Visit note: sub-micro analog servo for a model-aircraft customer

The customer builds small electric planes and helicopters and needs a sub-micro analog hobby servo to move control surfaces through push rods. We expect 300,000 a year. It is a cheap product, so cost matters greatly.

**Performance**
- 4.3 g class, weighed without lead and spare levers.
- 0.059 N m at stall and 0.02 N m for long periods.
- 600 degrees a second, unloaded, at 4.8 V.
- On their usual linkage, with a lever of 6.7 mm: 0.6 kg for a few seconds, 0.3 kg for good.
- At least 120 degrees of travel for pulses of 0.9 to 2.1 ms, every 20 ms. Driving it past its travel must not harm it.
- It must return to centre within about 1 degree from either side.
- Supply 4.8 V, but some receivers give 7.2 V. At most 1.5 W at 4.8 V.

**Fit**
- Mounting plate: cut-out 20.5 x 8.8 mm, relieved at the output end for the lead; two screw holes 24 mm apart.
- At most 31 mm along the plate without the lever; 17 mm below its upper face and 14 mm above it, lever and screw included. The housing may nowhere be wider than the cut-out, as some servos sit side by side.
- Push rods are 0.8 mm wire with a Z-bend. Other models need levers from 5.5 mm or less to 11.5 mm or more, supplied with the servo.
- Receiver plug: three ways, 2.54 mm pitch, supply in the middle. Lead at least 115 mm.

**Conditions**
- 0 to 45 °C, damp air, field dust; no immersion.
- Hard landings are normal.
- They want the works visible through a blue housing.

**Our means**
We are a small-drives maker with a toolroom, moulding, machining and an assembly line. Our regular suppliers cover motors, electronics, cable sets, stamped, turned, ground and sintered metal parts, castings, fasteners and printed labels.

The designer's answer:

I start from the linkage. A pull of 0.6 kg at 6.7 mm is 0.6 x 9.81 x 0.0067 = 0.039 N m, under stall but twice the long-term rating. The steady 0.3 kg asks 0.020 N m. So 0.059 N m sizes teeth, pins and stops, and 0.02 N m sizes the heat.

**Motor and ratio**

A coreless 6 x 12 motor with 16 ohm winding turns 17,000 rpm at 4.8 V and draws 4.8 / 16 = 0.3 A stalled. At 2.6 mN m/A that is 0.78 mN m. Five spur stages, 9:26, 9:32, 11:32, 9:19 and 8:20, give 158:1. Free output speed is 17,000 x 6 / 158 = 646 degrees a second, and stall torque at half efficiency is 0.78 x 158 x 0.5 = 62 mN m. Both clear the target by only 5 to 8 %, on a guessed efficiency and without gear drag. Neither is shown yet, and a shortfall needs a stronger motor.

Four stages would save a gear. But if the last stays at 2.5:1, the other three must give 63:1, about 4:1 each. A 9:36 pair at module 0.2 has a wheel about 7.4 mm over its tips, and even a case filling the cut-out has only 7.2 mm inside. Moving the ratio to the last stage needs about 28 teeth at module 0.3, 8.9 mm over the tips, wider than the cut-out itself.

**Everything in one row**

The motor stands upright at one end, the output at the other. Lying flat, the motor would fit the height, but its shaft would need a face or bevel gear. The depth of that mesh depends on moulded heights, which may stray by 0.1 mm, and on the gear's 0.2 mm of end play, against teeth about 0.4 mm deep. Spur gears ignore both.

From motor to output the axes are 3.45, 4.1 and 4.3 mm apart. The third gear has no axis of its own; it spins loose on the angle sensor's 1.2 mm shaft, under the output gear. Another pin would lengthen the row to about 16.2 mm. With 3 mm for the motor and 3.1 mm for the sensor that makes 22 mm before any walls, and the cut-out is 20.5.

The potentiometer sits directly below the output, its flatted shaft keyed into the output gear. Play in the train therefore stays out of the reading. Two crush ribs take up play at the flat. The board lies under the potentiometer, soldered to its three long pins.

**Teeth, damp and stall**

Brass gears would carry the load easily. But the five large gears hold about 230 mm³, so brass would weigh 2.0 g against 0.3 g in nylon. I mould them.

On the output wheel, with the whole load on one tip, the root sees 6 x 18.4 N x 0.43 / (2.2 x 0.51²) = 83 MPa, or 87 if the tooth is moulded 0.01 mm thin. Plain damp nylon bears about 45, glass-filled about 110. The third, fourth and output gears are therefore PA6-GF30, at about 90 MPa, or nearly 100 on the third if the losses spread evenly. At 45 °C both grades bear less, so the supplier's warm, damp values must confirm them. The second gear is PA6-GF30 too, in a mould cut for that grade: by estimate its teeth see 42 MPa, but about 50 if the losses spread evenly over the stages, which is more than plain damp nylon bears. The motor pinion and the first gear are plain PA6. The second gear's glass may wear the first gear's plain pinion, which with the losses spread evenly sees about 43 MPa itself, barely under the 45 and too much in the heat. So the first gear needs glass too, which isn't in the model yet. A running test, and stalls with damp gears, have to show whether that pinion lasts.

Nylon swells in damp air, so backlash runs from 0.06 mm in the fast meshes to 0.03 mm in the last. The price is about 3 degrees of rock at the horn with the motor held, by estimate. Under power the loop corrects it.

**What carries the side load**

At stall the last mesh pushes with 0.059 / 0.00282 = 21 N, and a rod in the horn's innermost hole, at 4.7 mm, pulls with 12.6 N. If both act the same way, the output's upper bearing takes (12.6 x 10.5 + 21 x 4.3) / 6.4 = 35 N. On a 3.7 mm journal with 1.35 mm of bearing below the horn that is 7 MPa against about 70 for SAN, so a plain bore in the turret does for strength, with 0.04 mm of play. Its wear is to be tested. The potentiometer's bush guides the lower end.

The long gear pin is 0.8 mm thick and spans 6.5 mm. It bends with 21 x 4.9 x 1.6 / 6.5 = 25 N mm, or 500 MPa, which hardened ground 420 steel carries. Both pins are a push fit in blind holes, so they don't strain the plastic.

A lug on the output gear meets stops in the turret at 90 degrees each way. At stall the contact is 20 N on 0.75 x 0.7 mm, or 38 MPa. That suits the stalled motor, not a hand forcing the horn. The blow of a running motor isn't worked out; if too hard, the controller must slow it first.

**A clear case with 0.7 mm walls**

The second wheel is 6.6 mm over its tips, and the top cover is 6.9 mm wide inside with 0.7 mm walls. Polycarbonate would be tougher, but our moulding needs about 1.0 mm to fill it round these posts and bosses. That leaves 6.3 mm inside, and even a case as wide as the cut-out would have the wheel rubbing. I take clear blue SAN and design for its brittleness: ears 1.0 mm thick with blended roots, the top cover's gate on the back wall away from them, and thread-cutting screws.

There are three mouldings. The middle one carries motor, sensor and pins in a single deck, so the mould sets the lower ends of all the axes. The top cover holds bearing, ears and upper pin holes; the bottom is a tray. Walls have 0.6 degrees of draft. Pegs in two corners locate the covers, and two 1.0 x 16.5 screws in the other corners clamp all three.

At 300,000 a year, moulds pay for the case, gears and horns. Compound gears have wheel and pinion in stacked inserts, with three gates in sunk wells so that no stub rubs the next gear. The cross horn has holes at 4.7 and 6.7 mm, and the long horn reaches 12.8 mm. Single and double horns complete the kit. All share a 20-tooth spline.

**Electronics and lead**

The board carries a programmed controller, an H-bridge rated 1.8 A and a 3.3 V regulator. It measures the supply and holds the motor's mean voltage to 4.8 V, so that the mean load on the teeth at 7.2 V is no higher than at 4.8 V. After 3 s of stall it cuts the mean current to a third, in pulses; winding heat falls from 0.3² x 16 = 1.44 W to 0.48 W, or 0.72 W at 7.2 V. The temperature has to be calculated; if the SAN can't bear it, a choke must smooth the current. Reversed at speed, the motor would draw up to about 2 x 4.8 / 16 = 0.6 A for an instant, or 2.9 W. So the controller first brakes it to rest by shorting it through the bridge, which takes nothing from the supply for the motor, and only then reverses it. The lead leaves through a notch at the lower seam, where a rib squeezes its 0.8 mm cores by a quarter.

**Assembly and repair**

The pinion goes on the motor; motor and potentiometer are glued in from below. With the case upright, the pins are pushed in, then the gears follow from the lowest up. The output gear is pressed home at mid travel with an anvil under the sensor's shaft. The top cover's pegs engage before it reaches the pins. Then the case is turned over, the board soldered on its open face, the tray closed and the screws driven lightly. With the label slit and two screws out it opens again, but the board is soldered to the sensor and motor, so I expect replacement rather than repair.

**Check against the customer's list**

- Mass: to be weighed. Mouldings 1.6, motor 1.4, potentiometer 0.3, gears 0.3, board and wires 0.3, screws and pins 0.3 and the fitted horn 0.1 make about 4.3 g. There is no slack.
- Stall torque, long-term torque and speed: to be tested. A 60 degree step from rest takes longer than 0.1 s, as the motor must accelerate.
- Pull: 0.6 kg is within stall torque, but after 3 s the cut-back leaves gear friction to help hold it. To be tested, as is the steady 0.3 kg, which uses the whole rating.
- Travel: the stops leave 180 degrees for the 120 asked. The angle for each pulse, and driving past the end: to be tested.
- Centring within 1 degree: to be tested.
- Supply to 7.2 V: to be tested. Power at 4.8 V: 4.8 x 0.3 = 1.44 W stalled, or 1.46 W with the logic. But at 0 °C the winding has about 14.7 ohm and takes 1.6 W, a miss: the controller must trim the voltage at stall. A reversal takes no more, as the motor is braked to rest first and starts from there at the same 0.3 A. The power, and what the braking costs in response, are to be tested.
- Cut-out: met. The body is 20.2 x 8.5 mm, under 8.6 with its label and nowhere wider, and the blends under the ears reach 20.4, or 20.5 if moulded 0.1 mm long, which just enters. Holes: met, 24 mm.
- Room: met, with 28 mm span, 15 mm below the plate's face and 12.6 mm above it with the tallest horn and its screw.
- Levers: met, 4.7 to 12.8 mm. Rod: met, 0.95 mm holes. Plug: met, three ways at 2.54 mm, supply in the middle. Lead: met, about 130 mm.
- Heat, cold, damp and dust: to be tested. The rims are stepped, but nothing is sealed.
- Hard landings: to be tested. SAN ears will crack sooner than polycarbonate ones; this is the main thing I gave up for thin walls. If they crack, they must be thicker. Blows through the push rod on the teeth need a sum before release.
- Visible works: met. Cost: not costed.

design.py (build123d, millimetres) builds the pieces and their assembly, and ends with product, the parts list, where each made piece names the folder of its shop programs. Its other words: bodies: what moves as one, the first standing still; joins: how the copies of a body hold; joints: a tree, each at 0 in the pose drawn; stops: copies that meet at the end of a range; couples: gears, screws, belts and cables; cables: drawn only; order: each copy with the way it comes from, and how far; show: about six seconds of the product at work; beside: lies by the product; yearly: how many are made in a year; spec: the ratings, loads, sizes and flows of such a product; drives: what moves each axis; tools: tool points with their payload.

FILE: design.py
"""Sub-micro analog servo of the 4.3 g class, with its kit of horns and screws."""

import math

from build123d import *


# Case: three clear mouldings, widest at the lower seam. Heights count from the base.
LENGTH, WIDTH, CORNER = 20.2, 8.5, 1
WALL = 0.7
DRAFT = 0.6
LOWER_SEAM, UPPER_SEAM = 6.5, 14.6
FLOOR = 0.9
DECK_UNDER, DECK = 13.7, 14.9
ROOF, TURRET = 20.0, 22.7
CEILING = TURRET - WALL
SLOPE_X, SLOPE, SLOPE_BLEND = -4.2, 16, 6
TURRET_R, LOBE_R, WAIST_BLEND = 4.1, 2.65, 1
EDGE, BREAK = 0.2, 0.1
LEAD_IN, FINE_LEAD_IN = 0.3, 0.15  # on seats; on the deck's pin holes, gear bores and tooth ends
RIM_PLAY = 0.1  # a side; the pegs locate the covers
SIDE_WALL, END_WALL, CRADLE_WALL = 1.2, 0.9, 0.8  # middle case
LIP_X, LIP_LENGTH, LIP_HEIGHT = 2, 10, 0.4
EAR_Z, EAR_THICK, EAR_WIDTH, EAR_SPAN, EAR_END_R, EAR_CORNER = 15, 1, 7.8, 28, 5, 0.8
EAR_BLEND, EAR_UNDER_BLEND = 0.5, 0.2
EAR_PITCH, EAR_HOLE = 24, 2  # the two-hole mounting of sub-micro servos
BOSS_D, BOSS_HEIGHT = 2, 1.05
RING_X, RING_D, RING_BORE, RING_HEIGHT = -6.3, 2, 1.2, 0.12  # on the slope over the motor

# Corners: a screw in two, a locating peg in the other two.
POST_INSET = 1.25
POST_X, POST_Y = LENGTH / 2 - POST_INSET, WIDTH / 2 - POST_INSET
SCREW_POSTS = [(-POST_X, -POST_Y), (POST_X, POST_Y)]
PEG_POSTS = [(POST_X, -POST_Y), (-POST_X, POST_Y)]
POSTS = SCREW_POSTS + PEG_POSTS
POST_R, SLIM_POST_R = 1.2, 0.95  # slim beside the third gear
POST_HOLE, PEG_D, PEG_LENGTH = 1.05, 1, 2  # the pegs guide the top cover before it meets the pins
POST_WAIST = (LOWER_SEAM + UPPER_SEAM) / 2
HEAD_SEAT, POST_CORE = 0.7, 4.5
CASE_SCREW_D, CASE_SCREW_L, CASE_SCREW_PITCH = 1, 16.5, 0.3
CASE_HEAD_D, CASE_HEAD_H, CASE_THREAD_L = 1.8, 0.6, 3.5
CASE_PILOT, CASE_PILOT_TOP = 0.85, 17.8

# The four axes stand in one row.
MOTOR_X, PIN_A_X, PIN_B_X, OUTPUT_X = -6.15, -2.7, 1.4, 5.7
SWING = 90  # each way to the stops; pulses of 0.9 to 2.1 ms use 60 of it
PIN_D = 0.8
PIN_A_Z, PIN_A_L, PIN_B_Z, PIN_B_L = 14, 6.2, 13, 10
# Precision moulding: bores, seats and their distances hold 0.01, and teeth may be 0.01 thin but never thick.
# Other sizes and heights across the seams may stray by 0.1.
PRESS, SNUG, SLIP, RUN = 0.01, 0.01, 0.02, 0.04  # on diameters
BORE_PLAY, JOURNAL_PLAY = 0.02, 0.04  # gears on their pins, and the output in its bearing
END_PLAY, HEAD_ROOM, WHEEL_GAP = 0.05, 0.15, 0.15  # under each gear, over each stack, between passing wheels
SEAT_D, SEAT_Z = 1.7, 15  # the deck's thrust seats round the pins
UPPER_SEAT_D, UPPER_SEAT_Z = 2.6, 21.5  # the cover's boss round pin B
THRUST_R, THRUST_ANGLE = 2.1, 240  # the deck's thrust collar under the output

# Five spur stages, 158 : 1
PRESSURE_ANGLE, ADDENDUM, ROOT_ROUND = 20, 0.9, 0.35  # degrees, modules
# Tooth forms: the dedendum in modules, and the backlash of the mesh.
# The fast stages leave room for nylon that swells by 0.7 %; the slow ones are glass-filled and swell a third of that.
FAST, MIDDLE, SLOW, LAST = (1.25, 0.06), (1.2, 0.04), (1.1, 0.04), (1.1, 0.03)
# Each gear: module, teeth, profile shift, tooth form.
MOTOR_PINION, WHEEL_1 = (0.2, 9, 0.4, FAST), (0.2, 26, -0.64, FAST)
PINION_1, WHEEL_2 = (0.2, 9, 0.35, FAST), (0.2, 32, -0.35, FAST)
PINION_2, WHEEL_3 = (0.2, 11, 0.55, MIDDLE), (0.2, 32, -0.55, MIDDLE)
PINION_3, WHEEL_4 = (0.3, 9, 0.5, SLOW), (0.3, 19, -0.14, SLOW)
PINION_4, OUTPUT_WHEEL = (0.3, 8, 0.35, LAST), (0.3, 20, 0.01, LAST)
WHEEL_1_FACE, WHEEL_2_FACE, WHEEL_3_FACE, WHEEL_4_FACE, OUTPUT_FACE = 0.8, 0.85, 1.2, 1.25, 2.2
GEAR_1_Z = GEAR_2_Z = SEAT_Z + END_PLAY
WHEEL_1_Z = GEAR_3_Z = GEAR_2_Z + WHEEL_2_FACE + WHEEL_GAP
GEAR_1_TOP = WHEEL_1_Z + WHEEL_1_FACE
GEAR_4_Z = GEAR_3_Z + WHEEL_3_FACE + WHEEL_GAP
OUTPUT_Z = GEAR_4_Z + WHEEL_4_FACE + WHEEL_GAP
KEEPER_BORE, KEEPER_D, KEEPER_ANGLE = 1.4, 3.2, 240  # over the first gear
MOTOR_PINION_Z, MOTOR_PINION_L = 15.4, 2.3
# Each wheel is gated in three wells of its flat face, so that no gate stub stands proud
WELL_R, WELL_D, WELL_DEPTH, WELL_COUNT = 1.7, 0.8, 0.15, 3

# Output shaft and horns.
JOURNAL_D, BEARING_D, BEARING_Z = 3.7, 4.9, OUTPUT_Z + OUTPUT_FACE + HEAD_ROOM
LUG_R, LUG_ANGLE, STOP_ANGLE = 3.3, 36, 30
SPLINE_D, SPLINE_ROOT_D, SPLINE_TEETH, SPLINE_PRESS = 3.6, 3.2, 20, 0.03
SPLINE_Z, SHAFT_TOP = 22.8, 25.6
HORN_PILOT, HORN_PILOT_DEPTH = 1.25, 3.7
HORN_HUB_D, HORN_HOLE, ARM_THICK = 5.5, 1.6, 0.8
LOW_HUB, LOW_SOCKET, TALL_HUB, TALL_SOCKET = 3, 2.1, 3.7, 2.7
ROD_HOLE, ROD_PITCH, ROD_EDGE = 0.95, 2, 1.3  # passes the Z-bend of a 0.8 push rod
CROSS_REACH, CROSS_WIDTH, CROSS_TIP_R = 8, 3.6, 1.5
SINGLE_REACH, SINGLE_WIDTH = 6.5, 3.4
DOUBLE_REACH, DOUBLE_WIDTH = 9, 3.8
LONG_REACH, LONG_ROOT, LONG_TIP, LONG_TIP_R = 14.1, 5.7, 2.9, 1.3
HORN_ANGLE = -2 * 360 / SPLINE_TEETH

# Coreless motor 6 x 12.
MOTOR_D, MOTOR_L, MOTOR_SHAFT_D, MOTOR_SHAFT_L = 6, 12, 0.8, 3.5
MOTOR_NOSE_D, MOTOR_NOSE_L, MOTOR_TAG_Y, MOTOR_TAG_L = 2.2, 0.5, 1.2, 0.7
KNURL_D, KNURL_ROOT_D, KNURL_TEETH, KNURL_L = 0.86, 0.74, 12, 1.4  # under the pinion
MOTOR_SEAT, MOTOR_MOUTH_D, PINION_HOLE = 2.5, 6.15, 2.7
CUP_R, CUP_ANGLE = 2.5, 220  # the tray's cup under the motor's rim

# Potentiometer, 5 kilohm
POT_L, POT_W, POT_CHAMFER, POT_HEIGHT = 6.2, 5.8, 2, 3
POT_BOSS_D, POT_BUSH_D, POT_BUSH_L, POT_SHAFT_D, POT_FLAT = 2.6, 1.7, 1.9, 1.2, 0.3
POT_KEY_L, KEY_RELIEF = 2.2, 0.3  # the flat's length in the output gear, and free below it
KEY_RIB_R, KEY_RIB_Y, KEY_CRUSH = 0.1, 0.32, 0.04  # the output gear's ribs on that flat
POT_PIN_X, POT_PIN_Y, POT_PIN_PITCH = -1, 2.3, 1.27
POT_BLADE, POT_PIN_W, POT_PIN_T, POT_PIN_PROUD = 0.9, 0.4, 0.3, 0.4

# Board, soldered on the potentiometer's pins, between the middle case's legs and the tray's ledges
BOARD_L, BOARD_W, BOARD_T, BOARD_CORNER, BOARD_X, BOARD_Z = 10.6, 6.7, 0.8, 0.9, 2.3, 2
BOARD_TOP = BOARD_Z + BOARD_T
LEG_X, LEG_Y, LEG_L, LEG_T = 1.8, 3.05, 1, 0.7
LEDGE_Y, LEDGE_L = 2.95, 0.8
WIRE_HOLE, POT_HOLE, WIRE_HOLE_X, WIRE_PITCH = 0.5, 0.7, 4.3, 1.2
LEAD_HOLES = [(WIRE_HOLE_X, k * WIRE_PITCH) for k in (-1, 0, 1)]  # ground, supply, signal
POT_HOLES = [(OUTPUT_X + POT_PIN_X - BOARD_X - k * POT_PIN_PITCH, POT_PIN_Y) for k in (-1, 0, 1)]  # ground, wiper, reference
MOTOR_HOLES = [(-WIRE_HOLE_X, k * WIRE_PITCH) for k in (-2, 2)]

LABEL_L, LABEL_H, LABEL_T, LABEL_X, LABEL_Z = 15.5, 10.3, 0.05, 0.55, 3.4

# Lead, and its three-way receiver plug of 2.54 pitch
CORE_D, INNER_WIRE_D, INNER_BEND = 0.8, 0.3, 0.9
GRIP_RIB, GRIP_BITE = 0.4, 0.2
LEAD_Z, NOTCH_W = LOWER_SEAM + CORE_D / 2, 3 * CORE_D + END_PLAY
PLUG_L, PLUG_W, PLUG_T, PLUG_PITCH, PLUG_KEY = 14, 7.9, 2.6, 2.54, 0.5
CONTACT_L, CONTACT_W, PLUG_NOSE, HEADER_PIN = 10, 1.5, 0.8, 0.64
PLUG_X, PLUG_Y, LOOP_R, LOOP_X = 54, -40, 10, (55, 44)

# Kit screws: diameter, length, pitch, length of the point; head diameter and height.
HORN_SCREW, MOUNT_SCREW = (1.5, 4, 0.65, 1.2), (1.7, 7, 0.45, 1.2)
KIT_HEAD_D, KIT_HEAD_H, THREAD_DEPTH = 2.7, 1.0, 0.4  # the depth in pitches

ON_BASE = (Align.CENTER, Align.CENTER, Align.MIN)
HANGING = (Align.CENTER, Align.CENTER, Align.MAX)


def polar(radius, angle):
    return radius * math.cos(math.radians(angle)), radius * math.sin(math.radians(angle))


def lean(height, draft=DRAFT):
    return height * math.tan(math.radians(draft))


def level(z):
    return Plane.XY.offset(z)


def case_outline(inset=0):
    with BuildSketch(mode=Mode.PRIVATE) as outline:
        RectangleRounded(LENGTH - 2 * inset, WIDTH - 2 * inset, CORNER - inset)
    return outline.sketch


def room_outline(inset, motor_end, output_end):
    """The inside of a cover, with a post of that end's radius left standing in each corner."""
    with BuildSketch(mode=Mode.PRIVATE) as room:
        Rectangle(LENGTH - 2 * inset, WIDTH - 2 * inset)
        for x, y in POSTS:
            with Locations((x, y)):
                Circle(motor_end if x < 0 else output_end, mode=Mode.SUBTRACT)
    return room.sketch


def round_boss(x, radius, bottom, top, edge=0):
    """A drafted round on the case's middle line, with its top edge rounded."""
    with BuildPart(mode=Mode.PRIVATE) as boss:
        with Locations((x, 0, bottom)):
            Cone(radius, radius - lean(top - bottom), top - bottom, align=ON_BASE)
        if edge:
            fillet(boss.edges().group_by(Axis.Z)[-1], edge)
    return boss.part


def turret(inset, top):
    """Two lobes, over the output and over pin B, blended at their waist."""
    with BuildPart(mode=Mode.PRIVATE) as lobes:
        for x, radius in ((OUTPUT_X, TURRET_R), (PIN_B_X, LOBE_R)):
            add(round_boss(x, radius - inset, ROOF - WALL, top))
        fillet([e for e in lobes.edges() if e.bounding_box().size.Z > 1 and abs(e.center().Y) > 1], WAIST_BLEND + inset)
        if not inset:
            fillet(lobes.edges().group_by(Axis.Z)[-1], EDGE)
    return lobes.part


def roof_profile(inset=0):
    """The side view under the roof: level round the turret, falling toward the motor end."""
    crease = SLOPE_X + lean(inset, SLOPE / 2)
    with BuildSketch(mode=Mode.PRIVATE) as side:
        Polygon((-LENGTH, 0), (LENGTH, 0), (LENGTH, ROOF - inset), (crease, ROOF - inset), (-LENGTH, ROOF - inset - lean(LENGTH + crease, SLOPE)), align=None)
        fillet(side.vertices().sort_by_distance((crease, ROOF))[0], SLOPE_BLEND - inset)
    return side.sketch


def sector(inner, outer, start, angle):
    with BuildSketch(mode=Mode.PRIVATE) as wedge:
        with BuildLine():
            near, far = CenterArc((0, 0), inner, start, angle), CenterArc((0, 0), outer, start, angle)
            Line(near @ 0, far @ 0)
            Line(near @ 1, far @ 1)
        make_face()
    return wedge.sketch


def root_radius(gear):
    module, teeth, shift, (dedendum, _) = gear
    return module * (teeth / 2 + shift - dedendum)


def toothed(gear, turn):
    """An involute gear's outline, with the middle of one tooth at the angle turn."""
    module, teeth, shift, (_, backlash) = gear
    alpha = math.radians(PRESSURE_ANGLE)
    pitch_r = module * teeth / 2
    base_r, tip_r, root_r = pitch_r * math.cos(alpha), pitch_r + module * (shift + ADDENDUM), root_radius(gear)
    thickness = module * (math.pi / 2 + 2 * shift * math.tan(alpha)) - backlash / 2

    def half(radius):
        roll = math.acos(min(base_r / radius, 1))
        return math.degrees(thickness / (2 * pitch_r) + math.tan(alpha) - alpha - math.tan(roll) + roll)

    foot_r = min(root_r + module * ROOT_ROUND, base_r)
    flank = [base_r, base_r + 0.4 * (tip_r - base_r), tip_r]
    edges = []
    for k in range(teeth):
        at, step = turn + k * 360 / teeth, 360 / teeth
        for side in (-1, 1):
            edges.append(Edge.make_three_point_arc(*[polar(r, at + side * half(r)) for r in flank]))
            if foot_r < base_r:
                edges.append(Edge.make_line(*[polar(r, at + side * half(r)) for r in (foot_r, base_r)]))
        edges.append(Edge.make_three_point_arc(*[polar(tip_r, at + side * half(tip_r)) for side in (-1, 0, 1)]))
        edges.append(Edge.make_three_point_arc(polar(foot_r, at + half(foot_r)), polar(root_r, at + step / 2), polar(foot_r, at + step - half(foot_r))))
    return Face(Wire(edges))


def pinion(gear, facing):
    return toothed(gear, facing)


def wheel(gear, facing):
    return toothed(gear, facing + 180 / gear[1])


def gear_teeth(outline, height):
    """Teeth standing on z = 0, their upper ends chamfered so that they slide into mesh."""
    tip_r = max(math.hypot(v.X, v.Y) for v in outline.vertices())
    with BuildPart(mode=Mode.PRIVATE) as teeth:
        Cylinder(tip_r + BREAK, height, align=ON_BASE)
        chamfer(teeth.edges().group_by(Axis.Z)[-1], FINE_LEAD_IN + BREAK)
        extrude(outline, height, dir=(0, 0, 1), mode=Mode.INTERSECT)
    return teeth.part


def gate_wells():
    with BuildPart(mode=Mode.PRIVATE) as wells:
        with PolarLocations(WELL_R, WELL_COUNT):
            Cone(WELL_D / 2, WELL_D / 2 - BREAK, WELL_DEPTH, align=ON_BASE)
    return wells.part


def serrated(crest_d, root_d, teeth):
    with BuildSketch(mode=Mode.PRIVATE) as serration:
        Polygon(*[polar((crest_d, root_d)[k % 2] / 2, k * 180 / teeth) for k in range(2 * teeth)], align=None)
    return serration.sketch


def spline_outline(less=0):
    """The output's serration, which the horns share."""
    return serrated(SPLINE_D - less, SPLINE_ROOT_D - less, SPLINE_TEETH)


def keyed_outline(less=0):
    """The flatted end of the potentiometer's shaft."""
    with BuildSketch(mode=Mode.PRIVATE) as key:
        Circle((POT_SHAFT_D - less) / 2)
        with Locations((POT_FLAT - less / 2, 0)):
            Rectangle(POT_SHAFT_D, POT_SHAFT_D, align=(Align.MIN, Align.CENTER), mode=Mode.SUBTRACT)
    return key.sketch


def rims(part, diameter, z):
    """The round edges of that diameter at that height."""
    return [e for e in part.edges().filter_by(GeomType.CIRCLE) if e.is_closed and abs(2 * e.radius - diameter) < 0.005 and abs(e.arc_center.Z - z) < 0.005]


def make_bottom_cover():
    with BuildPart() as room:
        extrude(level(LOWER_SEAM) * room_outline(WALL, POST_R, POST_R), FLOOR - LOWER_SEAM, taper=DRAFT)
        fillet(room.edges().group_by(Axis.Z)[0], EDGE)
    with BuildPart() as tray:
        extrude(level(LOWER_SEAM) * case_outline(), -LOWER_SEAM, taper=DRAFT)
        fillet(tray.edges().group_by(Axis.Z)[0], EDGE)
        add(room.part, mode=Mode.SUBTRACT)
        with Locations((MOTOR_X, 0, FLOOR)):
            Cone(MOTOR_D / 2 + RIM_PLAY, MOTOR_D / 2 + RIM_PLAY + lean(LOWER_SEAM - FLOOR), LOWER_SEAM - FLOOR, align=ON_BASE, mode=Mode.SUBTRACT)
        # A cup stands under the motor's rim, open toward the board for the wires.
        cup = sector(CUP_R, MOTOR_D / 2 + WALL / 2, 180 - CUP_ANGLE / 2, CUP_ANGLE)
        extrude(Pos(MOTOR_X, 0, FLOOR) * cup, DECK_UNDER - MOTOR_L - HEAD_ROOM - FLOOR, dir=(0, 0, 1))
        # Two ledges keep the board on the middle case's legs
        with BuildSketch(level(FLOOR)):
            with Locations((LEG_X, 0)):
                Rectangle(LEDGE_L, WIDTH - WALL)
                Rectangle(LEDGE_L, 2 * LEDGE_Y, mode=Mode.SUBTRACT)
        extrude(amount=BOARD_Z - RIM_PLAY - FLOOR)
        # All four corners are notched for a screw's head.
        with BuildSketch():
            for x, y in POSTS:
                with Locations((x + math.copysign(POST_INSET, x), y + math.copysign(POST_INSET, y))):
                    RectangleRounded(2 * POST_INSET + CASE_HEAD_D + EDGE, 2 * POST_INSET + CASE_HEAD_D + EDGE, CASE_HEAD_D / 2)
        extrude(amount=HEAD_SEAT, mode=Mode.SUBTRACT)
        with Locations(level(LOWER_SEAM)):
            with Locations(*SCREW_POSTS):
                Cone(POST_HOLE / 2, POST_HOLE / 2 + lean(LOWER_SEAM - HEAD_SEAT), LOWER_SEAM - HEAD_SEAT, align=HANGING, mode=Mode.SUBTRACT)
            with Locations(*PEG_POSTS):
                Cylinder(PEG_D / 2, PEG_LENGTH, align=ON_BASE)
        # The peg posts are cored from below against sink
        with Locations(*[(x, y, HEAD_SEAT) for x, y in PEG_POSTS]):
            Cone(POST_HOLE / 2 + lean(POST_CORE), POST_HOLE / 2, POST_CORE, align=ON_BASE, mode=Mode.SUBTRACT)
        chamfer(rims(tray, PEG_D, LOWER_SEAM + PEG_LENGTH), LEAD_IN)
    return tray.part


def make_middle_case():
    spigot = lean(UPPER_SEAM - LOWER_SEAM) + WALL + RIM_PLAY
    depth = DECK_UNDER - LOWER_SEAM
    # Room for the potentiometer, whose flats lie between the side walls
    with BuildPart() as room:
        with BuildSketch(level(LOWER_SEAM)):
            with Locations((MOTOR_X, 0)):
                Rectangle(LENGTH / 2 - END_WALL - MOTOR_X, WIDTH - 2 * SIDE_WALL, align=(Align.MIN, Align.CENTER))
        extrude(amount=depth, taper=DRAFT)
        for (x, y), radius in [((MOTOR_X, 0), MOTOR_MOUTH_D / 2 + CRADLE_WALL), *[(post, POST_R) for post in POSTS]]:
            with Locations((x, y, LOWER_SEAM)):
                Cone(radius, radius + lean(depth), depth, align=ON_BASE, mode=Mode.SUBTRACT)
        fillet([e for e in room.edges() if e.bounding_box().size.Z > depth / 2], EDGE)
    with BuildPart() as case:
        extrude(level(LOWER_SEAM) * case_outline(), UPPER_SEAM - LOWER_SEAM, taper=DRAFT)
        # The deck stands up into the top cover, and two lips reach down into the tray
        extrude(level(UPPER_SEAM) * room_outline(spigot, POST_R + RIM_PLAY, SLIM_POST_R + RIM_PLAY), DECK - UPPER_SEAM)
        chamfer(case.edges().group_by(Axis.Z)[-1], BREAK)
        with BuildSketch(level(LOWER_SEAM)):
            with Locations((LIP_X, 0)):
                Rectangle(LIP_LENGTH, WIDTH - 2 * (WALL + RIM_PLAY))
                Rectangle(LIP_LENGTH, WIDTH - 2 * SIDE_WALL, mode=Mode.SUBTRACT)
        extrude(amount=-LIP_HEIGHT)
        chamfer(case.edges().group_by(Axis.Z)[0].filter_by(Axis.X), BREAK)
        add(room.part, mode=Mode.SUBTRACT)
        # Two ribs run on below the seam as legs, on which the board is laid
        with BuildSketch(level(BOARD_TOP)):
            with Locations((LEG_X, -LEG_Y), (LEG_X, LEG_Y)):
                Rectangle(LEG_L, LEG_T)
        extrude(amount=DECK_UNDER - BOARD_TOP, taper=-DRAFT)
        # The motor's pocket narrows to a seat in which the can is glued
        with Locations((MOTOR_X, 0, LOWER_SEAM)):
            Cone(MOTOR_MOUTH_D / 2, (MOTOR_D + SLIP) / 2, DECK_UNDER - MOTOR_SEAT - LOWER_SEAM, align=ON_BASE, mode=Mode.SUBTRACT)
            Cone(MOTOR_MOUTH_D / 2 + BREAK, MOTOR_D / 2, 2 * LEAD_IN, align=ON_BASE, mode=Mode.SUBTRACT)
        with Locations((MOTOR_X, 0, DECK_UNDER)):
            Cylinder((MOTOR_D + SLIP) / 2, MOTOR_SEAT, align=HANGING, mode=Mode.SUBTRACT)
            Cylinder(PINION_HOLE / 2, DECK - DECK_UNDER, align=ON_BASE, mode=Mode.SUBTRACT)
        # The third gear runs on this collar, which also takes a push on the horn; it is open toward the second wheel
        extrude(Pos(OUTPUT_X, 0, DECK) * sector(POT_BUSH_D / 2, THRUST_R, -THRUST_ANGLE / 2, THRUST_ANGLE), GEAR_3_Z - END_PLAY - DECK, dir=(0, 0, 1))
        with Locations((OUTPUT_X, 0, GEAR_3_Z)):
            Hole((POT_BOSS_D + SLIP) / 2, GEAR_3_Z - DECK_UNDER)
        with Locations((PIN_B_X, 0, DECK_UNDER)):
            Cylinder(BOSS_D / 2, DECK_UNDER - PIN_B_Z + WALL, align=HANGING)
        # The pins are a push fit that strains nothing, captive between these blind holes and the cover's
        for x, foot in ((PIN_A_X, PIN_A_Z), (PIN_B_X, PIN_B_Z)):
            with Locations((x, 0, SEAT_Z)):
                Cylinder(SEAT_D / 2, SEAT_Z - DECK, align=HANGING)
                Cylinder((PIN_D + SNUG) / 2, SEAT_Z - foot, align=HANGING, mode=Mode.SUBTRACT)
        # The screw holes widen from the middle toward both seams; the covers' pegs have blind holes
        waist, mouth = POST_HOLE / 2, POST_HOLE / 2 + lean(UPPER_SEAM - POST_WAIST)
        with Locations(*[(x, y, POST_WAIST) for x, y in SCREW_POSTS]):
            Cone(waist, mouth, UPPER_SEAM - POST_WAIST, align=ON_BASE, mode=Mode.SUBTRACT)
            Cone(mouth, waist, POST_WAIST - LOWER_SEAM, align=HANGING, mode=Mode.SUBTRACT)
        for seam, way in ((LOWER_SEAM, ON_BASE), (UPPER_SEAM, HANGING)):
            with Locations(*[(x, y, seam) for x, y in PEG_POSTS]):
                Cylinder((PEG_D + RUN) / 2, PEG_LENGTH + EDGE, align=way, mode=Mode.SUBTRACT)
            chamfer(rims(case, PEG_D + RUN, seam), FINE_LEAD_IN)
        chamfer(rims(case, PIN_D + SNUG, SEAT_Z), FINE_LEAD_IN)
        chamfer(rims(case, POT_BOSS_D + SLIP, DECK_UNDER) + rims(case, PINION_HOLE, DECK_UNDER), LEAD_IN)
        # The lead's notch; its rib squeezes the cores by a quarter against the tray's rim
        with Locations((LENGTH / 2, 0, LOWER_SEAM)):
            Box(3 * END_WALL, NOTCH_W, CORE_D, align=ON_BASE, mode=Mode.SUBTRACT)
        with Locations((LENGTH / 2 - END_WALL / 2, 0, LOWER_SEAM + CORE_D)):
            Box(GRIP_RIB, NOTCH_W, GRIP_BITE, align=HANGING)
    return case.part


def make_top_cover():
    inset = lean(UPPER_SEAM - LOWER_SEAM)
    with BuildPart() as room:
        extrude(level(UPPER_SEAM) * room_outline(inset + WALL, POST_R, SLIM_POST_R), ROOF - UPPER_SEAM, taper=DRAFT)
        extrude(Plane.XZ * roof_profile(WALL), WIDTH, both=True, mode=Mode.INTERSECT)
        add(turret(WALL, CEILING))
    # The ears' side view swells into the end walls.
    with BuildPart() as ears:
        with BuildSketch(Plane.XZ) as side:
            with Locations((0, EAR_Z + EAR_THICK / 2)):
                Rectangle(2 * EAR_SPAN, EAR_THICK)
            with Locations((0, EAR_Z - EAR_UNDER_BLEND - BREAK)):
                Rectangle(LENGTH - 2 * lean(EAR_Z + EAR_THICK + EAR_BLEND + EDGE - LOWER_SEAM), EAR_THICK + EAR_BLEND + EAR_UNDER_BLEND + 2 * BREAK, align=(Align.CENTER, Align.MIN))
            for z, radius in ((EAR_Z, EAR_UNDER_BLEND), (EAR_Z + EAR_THICK, EAR_BLEND)):
                fillet([v for v in side.vertices() if abs(v.X) < LENGTH / 2 and abs(v.Y - z) < 0.005], radius)
        extrude(amount=EAR_WIDTH / 2, both=True)
        with BuildSketch(level(UPPER_SEAM)) as plan:
            SlotOverall(EAR_SPAN, 2 * EAR_END_R)
            Rectangle(2 * EAR_SPAN, EAR_WIDTH, mode=Mode.INTERSECT)
            fillet([v for v in plan.vertices() if abs(v.Y) > 1], EAR_CORNER)
            with GridLocations(EAR_PITCH, 0, 2, 1):
                Circle(EAR_HOLE / 2, mode=Mode.SUBTRACT)
        extrude(amount=ROOF - UPPER_SEAM, mode=Mode.INTERSECT)
    with BuildPart() as cover:
        extrude(level(UPPER_SEAM) * case_outline(inset), TURRET - UPPER_SEAM, taper=DRAFT)
        extrude(Plane.XZ * roof_profile(), WIDTH, both=True, mode=Mode.INTERSECT)
        fillet([e for e in cover.edges() if e.bounding_box().min.Z > EAR_Z], EDGE)
        add(turret(0, TURRET))
        for x, z in ((PIN_B_X, TURRET), (PIN_A_X, ROOF)):
            add(round_boss(x, BOSS_D / 2, z - EDGE, z + BOSS_HEIGHT, EDGE))
        with Locations(Location((RING_X, 0, ROOF - lean(SLOPE_X - RING_X, SLOPE)), (0, -SLOPE, 0))):
            Cone(RING_D / 2 + RING_HEIGHT, RING_D / 2 - RING_HEIGHT, 2 * RING_HEIGHT)
            Cone(RING_BORE / 2 - RING_HEIGHT, RING_BORE / 2, RING_HEIGHT, align=ON_BASE, mode=Mode.SUBTRACT)
        add(ears.part)
        add(room.part, mode=Mode.SUBTRACT)
        # The output's bearing is a boss under the ceiling; two stops join it to the wall, in the way of the lug
        with Locations((OUTPUT_X, 0, BEARING_Z)):
            Cylinder(BEARING_D / 2, CEILING - BEARING_Z, align=ON_BASE)
        for start in (SWING + LUG_ANGLE / 2, -SWING - LUG_ANGLE / 2 - STOP_ANGLE):
            extrude(Pos(OUTPUT_X, 0, BEARING_Z) * sector(JOURNAL_D / 2, TURRET_R - WALL / 2, start, STOP_ANGLE), CEILING - BEARING_Z, dir=(0, 0, 1))
        with Locations((OUTPUT_X, 0, TURRET)):
            Hole((JOURNAL_D + JOURNAL_PLAY) / 2, TURRET - BEARING_Z)
        # A curved rib keeps the first gear down; it stands clear of the pin and is open toward the fourth wheel
        keeper = sector(KEEPER_BORE / 2, KEEPER_D / 2, 180 - KEEPER_ANGLE / 2, KEEPER_ANGLE)
        extrude(Pos(PIN_A_X, 0, GEAR_1_TOP + HEAD_ROOM) * keeper, ROOF - WALL - GEAR_1_TOP, dir=(0, 0, 1))
        with Locations((PIN_B_X, 0, UPPER_SEAT_Z)):
            Cylinder(UPPER_SEAT_D / 2, CEILING - UPPER_SEAT_Z, align=ON_BASE)
        for x, mouth, top in ((PIN_A_X, ROOF - WALL, PIN_A_Z + PIN_A_L), (PIN_B_X, UPPER_SEAT_Z, PIN_B_Z + PIN_B_L)):
            with Locations((x, 0, mouth)):
                Cylinder((PIN_D + SNUG) / 2, top + HEAD_ROOM - mouth, align=ON_BASE, mode=Mode.SUBTRACT)
                Cone((PIN_D + SNUG) / 2 + EDGE, (PIN_D + SNUG) / 2, LEAD_IN, align=ON_BASE, mode=Mode.SUBTRACT)
        with Locations(level(UPPER_SEAM)):
            with Locations(*SCREW_POSTS):
                Cylinder(CASE_PILOT / 2, CASE_PILOT_TOP - UPPER_SEAM, align=ON_BASE, mode=Mode.SUBTRACT)
            with Locations(*PEG_POSTS):
                Cylinder(PEG_D / 2, PEG_LENGTH, align=HANGING)
        chamfer(rims(cover, PEG_D, UPPER_SEAM - PEG_LENGTH), LEAD_IN)
        chamfer(rims(cover, JOURNAL_D + JOURNAL_PLAY, BEARING_Z), EDGE)
        chamfer(rims(cover, CASE_PILOT, UPPER_SEAM), FINE_LEAD_IN)
    return cover.part


def make_motor_pinion():
    """Closed at the top, so that it is pressed home against the shaft's end."""
    with BuildPart() as gear:
        extrude(pinion(MOTOR_PINION, 0), MOTOR_PINION_L, dir=(0, 0, 1))
        Cylinder((MOTOR_SHAFT_D - PRESS) / 2, DECK_UNDER + MOTOR_SHAFT_L - MOTOR_PINION_Z, align=ON_BASE, mode=Mode.SUBTRACT)
        chamfer(rims(gear, MOTOR_SHAFT_D - PRESS, 0), BREAK)
    return gear.part


def compound_gear(large, face, small, facing, shaft_d, length, hub=0):
    """A wheel on z = 0 and a pinion on it, each turned to face its mate; a plain hub may end the length."""
    with BuildPart() as gear:
        add(gear_teeth(wheel(large, facing[0]), face))
        add(gear_teeth(pinion(small, facing[1]), length - hub))
        Cylinder(root_radius(small) - END_PLAY, length, align=ON_BASE)
        Hole((shaft_d + BORE_PLAY) / 2)
        chamfer(rims(gear, shaft_d + BORE_PLAY, 0) + rims(gear, shaft_d + BORE_PLAY, length), FINE_LEAD_IN)
        add(gate_wells(), mode=Mode.SUBTRACT)
    return gear.part


def make_first_gear():
    """On pin A, where it is put pinion down."""
    return compound_gear(WHEEL_1, WHEEL_1_FACE, PINION_1, (180, 0), PIN_D, GEAR_1_TOP - GEAR_1_Z)


def make_second_gear():
    """Low on pin B; the end of its hub carries the fourth gear."""
    return compound_gear(WHEEL_2, WHEEL_2_FACE, PINION_2, (180, 0), PIN_D, GEAR_4_Z - END_PLAY - GEAR_2_Z, END_PLAY)


def make_third_gear():
    """Loose on the potentiometer's shaft, under the output gear."""
    return compound_gear(WHEEL_3, WHEEL_3_FACE, PINION_3, (180, 180), POT_SHAFT_D, OUTPUT_Z - 2 * END_PLAY - GEAR_3_Z)


def make_fourth_gear():
    """High on pin B; its pinion stands in the turret's small lobe."""
    return compound_gear(WHEEL_4, WHEEL_4_FACE, PINION_4, (0, 0), PIN_D, UPPER_SEAT_Z - HEAD_ROOM - GEAR_4_Z, EDGE)


def make_output_gear():
    top = SHAFT_TOP - OUTPUT_Z
    with BuildPart() as gear:
        extrude(wheel(OUTPUT_WHEEL, 180), OUTPUT_FACE, dir=(0, 0, 1))
        extrude(sector(BEARING_D / 2 + BREAK, LUG_R, -LUG_ANGLE / 2, LUG_ANGLE), CEILING - HEAD_ROOM - OUTPUT_Z, dir=(0, 0, 1))
        Cylinder(JOURNAL_D / 2, SPLINE_Z - OUTPUT_Z, align=ON_BASE)
        extrude(spline_outline(), top - EDGE)
        Cylinder(SPLINE_ROOT_D / 2 - END_PLAY, top, align=ON_BASE)
        with Locations((0, 0, top)):
            Cylinder(HORN_PILOT / 2, HORN_PILOT_DEPTH, align=HANGING, mode=Mode.SUBTRACT)
        chamfer(rims(gear, HORN_PILOT, top) + rims(gear, SPLINE_ROOT_D - 2 * END_PLAY, top), FINE_LEAD_IN)
        # The keyed bore's floor stops on the shaft's tip, which leaves the third gear its end play
        extrude(keyed_outline(PRESS), POT_KEY_L, mode=Mode.SUBTRACT)
        chamfer(gear.faces().sort_by(Axis.Z)[0].inner_wires()[0].edges(), FINE_LEAD_IN)
        # Two crush ribs on the flat take up the play between the output and its sensor
        with Locations((POT_FLAT - KEY_CRUSH + KEY_RIB_R, 0, KEY_RELIEF)):
            with GridLocations(0, 2 * KEY_RIB_Y, 1, 2):
                Cylinder(KEY_RIB_R, POT_KEY_L, align=ON_BASE)
                Cone(KEY_RIB_R / 3, KEY_RIB_R, BREAK, align=HANGING)
        add(gate_wells(), mode=Mode.SUBTRACT)
    return gear.part


def horn(arms, directions, reach, height, socket):
    """A horn as it lies in the kit: the arms on z = 0, the hub's socket upward."""
    radii = [r for k in range(10) if (r := reach - ROD_EDGE - k * ROD_PITCH) > HORN_HUB_D / 2 + ROD_HOLE]
    with BuildPart() as hub:
        Cone(HORN_HUB_D / 2, HORN_HUB_D / 2 - lean(height), height, align=ON_BASE)
        fillet(hub.edges().filter_by(GeomType.CIRCLE), EDGE)
    with BuildPart() as body:
        extrude(arms, ARM_THICK, dir=(0, 0, 1))
        fillet(body.edges().group_by(Axis.Z)[0], EDGE)
        add(hub.part)
        extrude(level(height) * spline_outline(SPLINE_PRESS), -socket, mode=Mode.SUBTRACT)
        with Locations((0, 0, height)):
            Hole(HORN_HOLE / 2)
            Cone(SPLINE_ROOT_D / 2 - BREAK, SPLINE_D / 2 + BREAK / 2, EDGE + BREAK, align=HANGING, mode=Mode.SUBTRACT)
        with Locations(*[polar(r, angle) for r in radii for angle in directions]):
            Hole(ROD_HOLE / 2)
    return body.part


def make_cross_horn():
    with BuildSketch() as arms:
        for angle in (0, 90):
            RectangleRounded(2 * CROSS_REACH, CROSS_WIDTH, CROSS_TIP_R, rotation=angle)
    return horn(arms.sketch, (0, 90, 180, 270), CROSS_REACH, LOW_HUB, LOW_SOCKET)


def make_single_horn():
    with BuildSketch() as arm:
        with Locations((SINGLE_REACH / 2, 0)):
            SlotOverall(SINGLE_REACH, SINGLE_WIDTH)
    return horn(arm.sketch, (0,), SINGLE_REACH, TALL_HUB, TALL_SOCKET)


def make_double_horn():
    with BuildSketch() as arms:
        SlotOverall(2 * DOUBLE_REACH, DOUBLE_WIDTH)
    return horn(arms.sketch, (0, 180), DOUBLE_REACH, TALL_HUB, TALL_SOCKET)


def make_long_horn():
    with BuildSketch() as arms:
        side = [(LONG_REACH, LONG_TIP / 2), (0, LONG_ROOT / 2), (-LONG_REACH, LONG_TIP / 2)]
        Polygon(*side, *[(-x, -y) for x, y in side], align=None)
        fillet([v for v in arms.vertices() if abs(v.X) > 1], LONG_TIP_R)
        fillet([v for v in arms.vertices() if abs(v.X) < 1], HORN_HUB_D)
    return horn(arms.sketch, (0, 180), LONG_REACH, LOW_HUB, LOW_SOCKET)


def make_label():
    with BuildPart() as label:
        Box(LABEL_L, LABEL_H, LABEL_T, align=ON_BASE)
    return label.part


def make_control_board():
    with BuildPart() as board:
        with BuildSketch():
            RectangleRounded(BOARD_L, BOARD_W, BOARD_CORNER)
            with Locations(*LEAD_HOLES, *MOTOR_HOLES):
                Circle(WIRE_HOLE / 2, mode=Mode.SUBTRACT)
            with Locations(*POT_HOLES):
                Circle(POT_HOLE / 2, mode=Mode.SUBTRACT)
        extrude(amount=BOARD_T)
    return board.part


def make_motor_can():
    with BuildPart() as can:
        Cylinder(MOTOR_D / 2, MOTOR_L, align=HANGING)
        fillet(can.edges().group_by(Axis.Z)[-1], 2 * EDGE)
        Cylinder(MOTOR_NOSE_D / 2, MOTOR_NOSE_L, align=ON_BASE)
        with Locations((0, 0, MOTOR_NOSE_L)):
            Cylinder((MOTOR_SHAFT_D + RUN) / 2, MOTOR_L - 1, align=HANGING, mode=Mode.SUBTRACT)
        with Locations((0, -MOTOR_TAG_Y, -MOTOR_L), (0, MOTOR_TAG_Y, -MOTOR_L)):
            Box(EDGE, 2 * INNER_WIRE_D, MOTOR_TAG_L, align=HANGING)
    return can.part


def make_motor_shaft():
    knurl = MOTOR_SHAFT_L - EDGE - KNURL_L
    with BuildPart() as shaft:
        with Locations((0, 0, knurl)):
            Cylinder(MOTOR_SHAFT_D / 2, knurl - MOTOR_NOSE_L + MOTOR_L - 1 - END_PLAY, align=HANGING)
        extrude(level(knurl) * serrated(KNURL_D, KNURL_ROOT_D, KNURL_TEETH), KNURL_L)
        with Locations((0, 0, MOTOR_SHAFT_L)):
            Cone(KNURL_ROOT_D / 2 - SLIP, KNURL_ROOT_D / 2 - BREAK, EDGE, align=HANGING)
    return shaft.part


def make_potentiometer_body():
    with BuildPart() as body:
        with BuildSketch() as plan:
            Rectangle(POT_L, POT_W)
            chamfer(plan.vertices().group_by(Axis.X)[-1], POT_CHAMFER)
        extrude(amount=-POT_HEIGHT)
        chamfer(body.edges().group_by(Axis.Z)[-1], LEAD_IN)
        Cylinder(POT_BOSS_D / 2, DECK - DECK_UNDER, align=ON_BASE)
        chamfer(body.edges().group_by(Axis.Z)[-1], BREAK)
        Cylinder(POT_BUSH_D / 2, POT_BUSH_L, align=ON_BASE)
        Hole((POT_SHAFT_D + SLIP) / 2)
        # Three long pins, with shoulders for the board.
        with Locations((POT_PIN_X, POT_PIN_Y, 0)):
            with GridLocations(POT_PIN_PITCH, 0, 3, 1):
                Box(POT_BLADE, POT_PIN_T, DECK_UNDER - BOARD_TOP, align=HANGING)
                Box(POT_PIN_W, POT_PIN_T, DECK_UNDER - BOARD_Z + POT_PIN_PROUD, align=HANGING)
        chamfer(body.edges().group_by(Axis.Z)[0], BREAK)
    return body.part


def make_potentiometer_shaft():
    """It floats 0.2 endwise on its wiper's spring; its tail lies open at the back, where an anvil bears the press."""
    shoulder = OUTPUT_Z - KEY_RELIEF - DECK_UNDER
    with BuildPart() as shaft:
        with Locations((0, 0, shoulder)):
            Cylinder(POT_SHAFT_D / 2, shoulder + POT_HEIGHT, align=HANGING)
        extrude(level(shoulder) * keyed_outline(), KEY_RELIEF + POT_KEY_L)
        chamfer(shaft.edges().group_by(Axis.Z)[-1], FINE_LEAD_IN)
    return shaft.part


def make_gear_pin(length):
    with BuildPart() as pin:
        Cylinder(PIN_D / 2, length, align=ON_BASE)
        chamfer(pin.edges().filter_by(GeomType.CIRCLE), BREAK)
    return pin.part


def pan_head(diameter, height):
    """A rounded head on z = 0 with a cross recess."""
    with BuildPart(mode=Mode.PRIVATE) as head:
        Cylinder(diameter / 2, height, align=ON_BASE)
        fillet(head.edges().group_by(Axis.Z)[-1], 0.6 * height)
        with BuildSketch(level(height)):
            for angle in (0, 90):
                Rectangle(0.55 * diameter, 0.15 * diameter, rotation=angle)
        extrude(amount=-0.6 * height, mode=Mode.SUBTRACT)
    return head.part


def make_case_screw():
    with BuildPart() as screw:
        Cylinder(CASE_SCREW_D / 2, CASE_SCREW_L, align=HANGING)
        chamfer(screw.edges().group_by(Axis.Z)[0], EDGE)
        add(pan_head(CASE_HEAD_D, CASE_HEAD_H))
    return screw.part


def tapping_screw(diameter, length, pitch, point):
    wobble = THREAD_DEPTH * pitch / 2
    section = Pos(wobble, 0, -length - pitch / 4) * Face(Wire.make_circle(diameter / 2 - wobble))
    turn = Solid.extrude_linear_with_rotation(section, (0, 0, 0), (0, 0, pitch), 360)
    with BuildPart() as screw:
        with Locations(*[(0, 0, k * pitch) for k in range(math.ceil(length / pitch + 0.25))]):
            add(turn)
        with BuildSketch(Plane.XZ):
            Polygon((0, 0), (0, -length), (BREAK, -length), (diameter, 2 * point - length), (diameter, 0), align=None)
        revolve(axis=Axis.Z, mode=Mode.INTERSECT)
        add(pan_head(KIT_HEAD_D, KIT_HEAD_H))
    return screw.part


def make_horn_screw():
    return tapping_screw(*HORN_SCREW)


def make_mounting_screw():
    return tapping_screw(*MOUNT_SCREW)


def make_plug_housing():
    with BuildPart() as plug:
        Box(PLUG_L, PLUG_W, PLUG_T, align=(Align.MIN, Align.CENTER, Align.CENTER))
        chamfer(plug.edges().filter_by(Axis.X).group_by(Axis.Z)[0], PLUG_KEY)
        with GridLocations(0, PLUG_PITCH, 1, 3):
            Box(PLUG_L - PLUG_NOSE, CONTACT_W, CONTACT_W, align=(Align.MIN, Align.CENTER, Align.CENTER), mode=Mode.SUBTRACT)
            Box(2 * PLUG_L, HEADER_PIN + EDGE, HEADER_PIN + EDGE, mode=Mode.SUBTRACT)
            with Locations((PLUG_L - CONTACT_L / 2, 0, 0)):
                Box(2 * CONTACT_W, CONTACT_W - EDGE, PLUG_T, align=ON_BASE, mode=Mode.SUBTRACT)
    return plug.part


def make_plug_contact():
    with BuildPart() as contact:
        Box(CONTACT_L, CONTACT_W, CONTACT_W, align=(Align.MIN, Align.CENTER, Align.CENTER))
        with Locations((CONTACT_L, 0, 0)):
            Box(CONTACT_L, HEADER_PIN, HEADER_PIN, mode=Mode.SUBTRACT)
    return contact.part


def lying(screw, x, y, heading):
    diameter, length, pitch, point = screw
    tilt = math.atan((KIT_HEAD_D - diameter) / 2 / (length - point))
    return Pos(x, y, KIT_HEAD_D / 2 * math.cos(tilt)) * Rot(0, 0, heading) * Rot(0, math.degrees(tilt) - 90, 0)


CONTACT_X = PLUG_X + PLUG_L - PLUG_NOSE - CONTACT_L
UP, DOWN, ALONG, BACK = [0, 0, 1], [0, 0, -1], [1, 0, 0], [-1, 0, 0]


def cable(diameter, colour, points):
    return {"d": diameter, "finish": f"{colour} plastic", "through": [["case", list(at), list(way)] for at, way in points]}


def lead_core(k, colour):
    y, x, low = k * CORE_D, BOARD_X + WIRE_HOLE_X, CORE_D / 2
    bend = LENGTH / 2 - END_WALL - x
    return cable(CORE_D, colour, [
        ((x, k * WIRE_PITCH, BOARD_TOP), UP), ((x, y, LEAD_Z - bend), UP), ((x + bend, y, LEAD_Z), ALONG), ((11, y, LEAD_Z), ALONG),
        ((17, y, 5), (1, 0, -0.5)), ((23, y, 3.1), (1, 0, -0.08)), ((37, y, 2.5), (1, 0, -0.06)),
        ((LOOP_X[0], y, low), ALONG), ((LOOP_X[0] + LOOP_R + y, -LOOP_R, low), (0, -1, 0)), ((LOOP_X[0], -2 * LOOP_R - y, low), BACK),
        ((LOOP_X[1], -2 * LOOP_R - y, low), BACK), ((LOOP_X[1] - LOOP_R + y, -3 * LOOP_R, low), (0, -1, 0)), ((LOOP_X[1], PLUG_Y + y, low), ALONG),
        ((PLUG_X - 1, PLUG_Y + k * PLUG_PITCH, PLUG_T / 2), ALONG), ((CONTACT_X, PLUG_Y + k * PLUG_PITCH, PLUG_T / 2), ALONG)])


def motor_wire(side, colour):
    """From a tag under the motor, along the floor, and up into the board from below."""
    x, y, low = BOARD_X - WIRE_HOLE_X, 2 * side * WIRE_PITCH, BOARD_Z - INNER_BEND
    return cable(INNER_WIRE_D, colour, [
        ((MOTOR_X + EDGE / 2, side * MOTOR_TAG_Y, low), ALONG), ((x - INNER_BEND, y, low), ALONG), ((x, y, BOARD_Z), UP)])

if __name__ == "__main__":
    case_screw, mounting_screw, contact = make_case_screw(), make_mounting_screw(), make_plug_contact()
    assembly = Compound(children=[
        Location((0, 0, 0)) * make_middle_case(),  # Middle case-1
        Location((0, 0, 0)) * make_bottom_cover(),  # Bottom cover-1
        Location((0, 0, 0)) * make_top_cover(),  # Top cover-1
        *[Location((x, y, HEAD_SEAT), (180, 0, 0)) * case_screw for x, y in SCREW_POSTS],  # Case screw
        Location((PIN_A_X, 0, PIN_A_Z)) * make_gear_pin(PIN_A_L),  # Short gear pin-1
        Location((PIN_B_X, 0, PIN_B_Z)) * make_gear_pin(PIN_B_L),  # Long gear pin-1
        Location((MOTOR_X, 0, DECK_UNDER)) * make_motor_can(),  # Motor can-1
        Location((MOTOR_X, 0, DECK_UNDER)) * make_motor_shaft(),  # Motor shaft-1
        Location((MOTOR_X, 0, MOTOR_PINION_Z)) * make_motor_pinion(),  # Motor pinion-1
        Location((PIN_A_X, 0, GEAR_1_TOP), (180, 0, 0)) * make_first_gear(),  # First gear-1
        Location((PIN_B_X, 0, GEAR_2_Z)) * make_second_gear(),  # Second gear-1
        Location((OUTPUT_X, 0, GEAR_3_Z)) * make_third_gear(),  # Third gear-1
        Location((PIN_B_X, 0, GEAR_4_Z)) * make_fourth_gear(),  # Fourth gear-1
        Location((OUTPUT_X, 0, OUTPUT_Z)) * make_output_gear(),  # Output gear-1
        Location((OUTPUT_X, 0, DECK_UNDER)) * make_potentiometer_body(),  # Potentiometer body-1
        Location((OUTPUT_X, 0, DECK_UNDER)) * make_potentiometer_shaft(),  # Potentiometer shaft-1
        Location((BOARD_X, 0, BOARD_Z)) * make_control_board(),  # Control board-1
        Location((LABEL_X, -WIDTH / 2, LOWER_SEAM), (90 - DRAFT, 0, 0)) * Pos(0, LABEL_Z + LABEL_H / 2 - LOWER_SEAM) * make_label(),  # Label-1
        Location((OUTPUT_X, 0, SHAFT_TOP + LOW_HUB - LOW_SOCKET), (180, 0, -HORN_ANGLE)) * make_cross_horn(),  # Cross horn-1
        Location((-11.1, -16.2, 0), (0, 0, 218)) * make_single_horn(),  # Single horn-1
        Location((-0.2, -22.2, 0), (0, 0, 38)) * make_double_horn(),  # Double horn-1
        Location((13.5, -26.6, 0), (0, 0, 34)) * make_long_horn(),  # Long horn-1
        lying(HORN_SCREW, -31.4, -4.5, 261) * make_horn_screw(),  # Horn screw-1
        lying(MOUNT_SCREW, -24.4, -6.6, 245) * mounting_screw,  # Mounting screw-1
        lying(MOUNT_SCREW, -19.5, -9.8, 235) * mounting_screw,  # Mounting screw-2
        Location((PLUG_X, PLUG_Y, PLUG_T / 2)) * make_plug_housing(),  # Plug housing-1
        *[Location((CONTACT_X, PLUG_Y + k * PLUG_PITCH, PLUG_T / 2)) * contact for k in (-1, 0, 1)],  # Plug contact
    ])

MOTOR = "coreless motor 6 x 12, knurled shaft 0.8, 4.8 V, 17000 rpm, 16 ohm"  # a servo winding
POTENTIOMETER = "servo potentiometer 6 mm, 5k linear, 220 deg, flatted shaft 1.2, long solder pins"
PLUG = "servo lead with JR plug, 3 ways, 2.54 pitch, 3 A"
CLEAR_BLUE = {"material": "SAN", "finish": "#0070f0 clear plastic"}
NYLON = {"material": "PA6", "finish": "#f0f0fa plastic"}
# Root stress at stall with the whole load on one tip, pinion / wheel, stages 1 to 5: 13 / 28, 33 / 41, 42 / 86, 54 / 88 and 78 / 87 MPa.
FILLED_NYLON = {**NYLON, "material": "PA6-GF30"}
STALL_TORQUE = 0.059


def spins(name, x, z):
    return {"name": name, "type": "hinge", "on": "case", "moves": name, "at": [x, 0, z], "axis": UP}


def stage(fast, slow, small, large, between):
    return {"follows": fast, "drive": slow, "ratio": -large[1] / small[1], "between": between}


product = {
    "name": "Sub-micro analog servo, 4.3 g",
    "yearly": 300000,
    "pieces": {
        "Middle case": {"folder": "middle_case", **CLEAR_BLUE},
        "Bottom cover": {"folder": "bottom_cover", **CLEAR_BLUE},
        "Top cover": {"folder": "top_cover", **CLEAR_BLUE},
        "Motor pinion": {"folder": "motor_pinion", **NYLON},
        "First gear": {"folder": "first_gear", **NYLON},
        "Second gear": {"folder": "second_gear", **FILLED_NYLON},
        "Third gear": {"folder": "third_gear", **FILLED_NYLON},
        "Fourth gear": {"folder": "fourth_gear", **FILLED_NYLON},
        "Output gear": {"folder": "output_gear", **FILLED_NYLON},
        "Cross horn": {"folder": "cross_horn", **NYLON},
        "Single horn": {"folder": "single_horn", **NYLON},
        "Double horn": {"folder": "double_horn", **NYLON},
        "Long horn": {"folder": "long_horn", **NYLON},
        "Control board": {"folder": "control_board", "material": "FR4", "finish": "green"},
        "Label": {"folder": "label", "material": "PET", "finish": "white plastic"},
        "Case screw": {"bought": "micro thread-cutting screw 1.0 x 16.5, pan head, cross recess", "material": "steel", "finish": "nickel", "grams": 0.11,
                       "threads": [{"male": True, "d": CASE_SCREW_D, "pitch": -CASE_SCREW_PITCH, "from": [0, 0, CASE_THREAD_L - CASE_SCREW_L], "to": [0, 0, -CASE_SCREW_L]}]},
        "Short gear pin": {"bought": "hardened ground pin 0.8 h6 x 6.2", "material": "stainless steel 420", "finish": "steel", "grams": 0.025},
        "Long gear pin": {"bought": "hardened ground pin 0.8 h6 x 10", "material": "stainless steel 420", "finish": "steel", "grams": 0.04},
        "Motor can": {"bought": MOTOR, "material": "steel, nickel plated", "finish": "nickel", "grams": 1.33},
        "Motor shaft": {"bought": MOTOR, "material": "stainless steel", "finish": "steel", "grams": 0.07},
        "Potentiometer body": {"bought": POTENTIOMETER, "material": "PBT-GF30", "finish": "black plastic", "grams": 0.22},
        "Potentiometer shaft": {"bought": POTENTIOMETER, "material": "stainless steel", "finish": "steel", "grams": 0.08},
        "Horn screw": {"bought": "micro tapping screw PA 1.5 x 4, pan head, cross recess", "material": "steel", "finish": "blackened steel", "grams": 0.07},
        "Mounting screw": {"bought": "micro tapping screw PA 1.7 x 7, pan head, cross recess", "material": "steel", "finish": "blackened steel", "grams": 0.13},
        "Plug housing": {"bought": PLUG, "material": "PBT-GF30", "finish": "black plastic", "grams": 0.25},
        "Plug contact": {"bought": PLUG, "material": "phosphor bronze", "finish": "gold", "grams": 0.05},
    },
    "bodies": {
        "case": ["Middle case-1"],
        "output": ["Output gear-1", "Potentiometer shaft-1", "Cross horn-1"],
        "fourth gear": ["Fourth gear-1"],
        "third gear": ["Third gear-1"],
        "second gear": ["Second gear-1"],
        "first gear": ["First gear-1"],
        "rotor": ["Motor shaft-1", "Motor pinion-1"],
    },
    "joins": [
        ["Motor pinion-1", "Motor shaft-1", "press"],  # on the knurl
        ["Motor can-1", "Middle case-1", "glue"],
        ["Potentiometer body-1", "Middle case-1", "glue"],
        ["Output gear-1", "Potentiometer shaft-1", "press"],  # on the shaft and the ribs at its flat, home on its tip; the bearing's boss keeps it there
        ["Cross horn-1", "Output gear-1", "press"],  # pushed on, as sold; the user adds the horn screw
        ["Control board-1", "Potentiometer body-1", "solder"],
        ["Label-1", "Middle case-1", "glue"],
        ["Label-1", "Bottom cover-1", "glue"],
    ],
    "joints": [
        {**spins("output", OUTPUT_X, CEILING), "range": [-SWING, SWING]},
        spins("fourth gear", PIN_B_X, GEAR_4_Z),
        spins("third gear", OUTPUT_X, GEAR_3_Z),
        spins("second gear", PIN_B_X, GEAR_2_Z),
        spins("first gear", PIN_A_X, GEAR_1_Z),
        spins("rotor", MOTOR_X, DECK_UNDER),
    ],
    # The stops bear the stall torque; they are not meant for a hand forcing the horn.
    "stops": [{"joint": "output", "at": end, "between": ["Output gear-1", "Top cover-1"]} for end in (-SWING, SWING)],
    "couples": [
        stage("fourth gear", "output", PINION_4, OUTPUT_WHEEL, ["Fourth gear-1", "Output gear-1"]),
        stage("third gear", "fourth gear", PINION_3, WHEEL_4, ["Third gear-1", "Fourth gear-1"]),
        stage("second gear", "third gear", PINION_2, WHEEL_3, ["Second gear-1", "Third gear-1"]),
        stage("first gear", "second gear", PINION_1, WHEEL_2, ["First gear-1", "Second gear-1"]),
        stage("rotor", "first gear", MOTOR_PINION, WHEEL_1, ["Motor pinion-1", "First gear-1"]),
    ],
    "drives": [{"joint": "output", "by": ["Motor can-1", "Motor shaft-1"], "rated": 0.02, "peak": STALL_TORQUE, "speed": 600, "brake": False}],
    "tools": [{"on": "Cross horn-1", "at": [OUTPUT_X + polar(CROSS_REACH - ROD_EDGE, HORN_ANGLE)[0], polar(CROSS_REACH - ROD_EDGE, HORN_ANGLE)[1], SHAFT_TOP + LOW_HUB - LOW_SOCKET], "payload_kg": 0.6}],
    # Supply: 4.8 to 7.2 V from the receiver, 0.1 A running and 0.3 A stalled (0.45 A in pulses at 7.2 V), by the red and black cores of the lead (32 AWG) and a 3 A plug.
    # Logic: 3.3 V, 4 mA, from the board's regulator (AP7370), for the controller (PIC12F1501), the bridge's inputs and the potentiometer.
    # Signal: pulses of 0.9 to 2.1 ms every 20 ms, by the white core to the controller's input.
    # Motor: from the board's H-bridge (DRV8837, 1.8 A), by the red and blue inner wires. The controller measures the supply and
    # keeps the motor's mean to 4.8 V; after 3 s of stall it cuts back to the rated torque.
    # Before it reverses the motor, it brakes it to rest by shorting it through the bridge.
    # Potentiometer: ground, wiper and 3.3 V, by its own three pins.
    # There is no holding brake, fan or stop button: without pulses or supply the bridge is off.
    "cables": [
        lead_core(-1, "black"), lead_core(0, "red"), lead_core(1, "white"),
        motor_wire(-1, "red"), motor_wire(1, "blue"),
    ],
    "order": [
        {"put": ["Middle case-1"]},
        {"group": "motor", "steps": [{"put": ["Motor can-1", "Motor shaft-1"]}, {"put": ["Motor pinion-1"], "from": UP, "travel": 4}]},
        {"put": ["@motor"], "from": DOWN, "travel": 16},
        {"put": ["Potentiometer body-1", "Potentiometer shaft-1"], "from": DOWN, "travel": 20},
        # The case stands upright from here until the top cover holds the pins.
        {"put": ["Short gear pin-1", "Long gear pin-1"], "from": UP, "travel": 5},
        {"put": ["Second gear-1"], "from": UP, "travel": 10},
        # The first gear meets the motor pinion 0.8 before it meets the second wheel, and each turns freely into mesh.
        {"put": ["First gear-1", "Third gear-1"], "from": UP, "travel": 10},
        {"put": ["Fourth gear-1"], "from": UP, "travel": 10},
        {"put": ["Output gear-1"], "from": UP, "travel": 10},
        # The teeth and pins get a trace of silicone grease before the cover goes on
        {"put": ["Top cover-1"], "from": UP, "travel": 15},
        {"put": ["Plug housing-1", "Plug contact-1", "Plug contact-2", "Plug contact-3"], "from": UP, "travel": 6},
        # The case is turned over in a nest. The board, with the lead soldered to it, goes over the potentiometer's pins onto the legs, and the
        # lead into its notch. Pins and motor wires are soldered on the open face; no wire goes to the tray.
        {"put": ["Control board-1"], "from": DOWN, "travel": 5},
        {"put": ["Bottom cover-1"], "from": DOWN, "travel": 10},
        {"put": ["Case screw-1", "Case screw-2"], "from": DOWN, "travel": 20},
        {"put": ["Label-1"], "from": [0, -1, 0], "travel": 5},
        {"put": ["Cross horn-1"], "from": UP, "travel": 6},
        {"put": ["Single horn-1", "Double horn-1", "Long horn-1", "Horn screw-1", "Mounting screw-1", "Mounting screw-2"], "from": UP, "travel": 6},
    ],
    "beside": ["Single horn-1", "Double horn-1", "Long horn-1", "Horn screw-1", "Mounting screw-1", "Mounting screw-2"],
    "show": [
        {"move": {"output": 60}, "seconds": 1}, {"move": {"output": -60}, "seconds": 1.5},
        {"move": {"output": 85}, "seconds": 1.5}, {"move": {"output": -85}, "seconds": 1.5}, {"move": {"output": 0}, "seconds": 1},
    ],
    "spec": {"grams": 5.0, "volts": 4.8, "watts": 1.5, "mates": [["Top cover-1", f"holes {EAR_PITCH}"]], "loads": [{"joint": "output", "newton_metres": STALL_TORQUE}]},
}
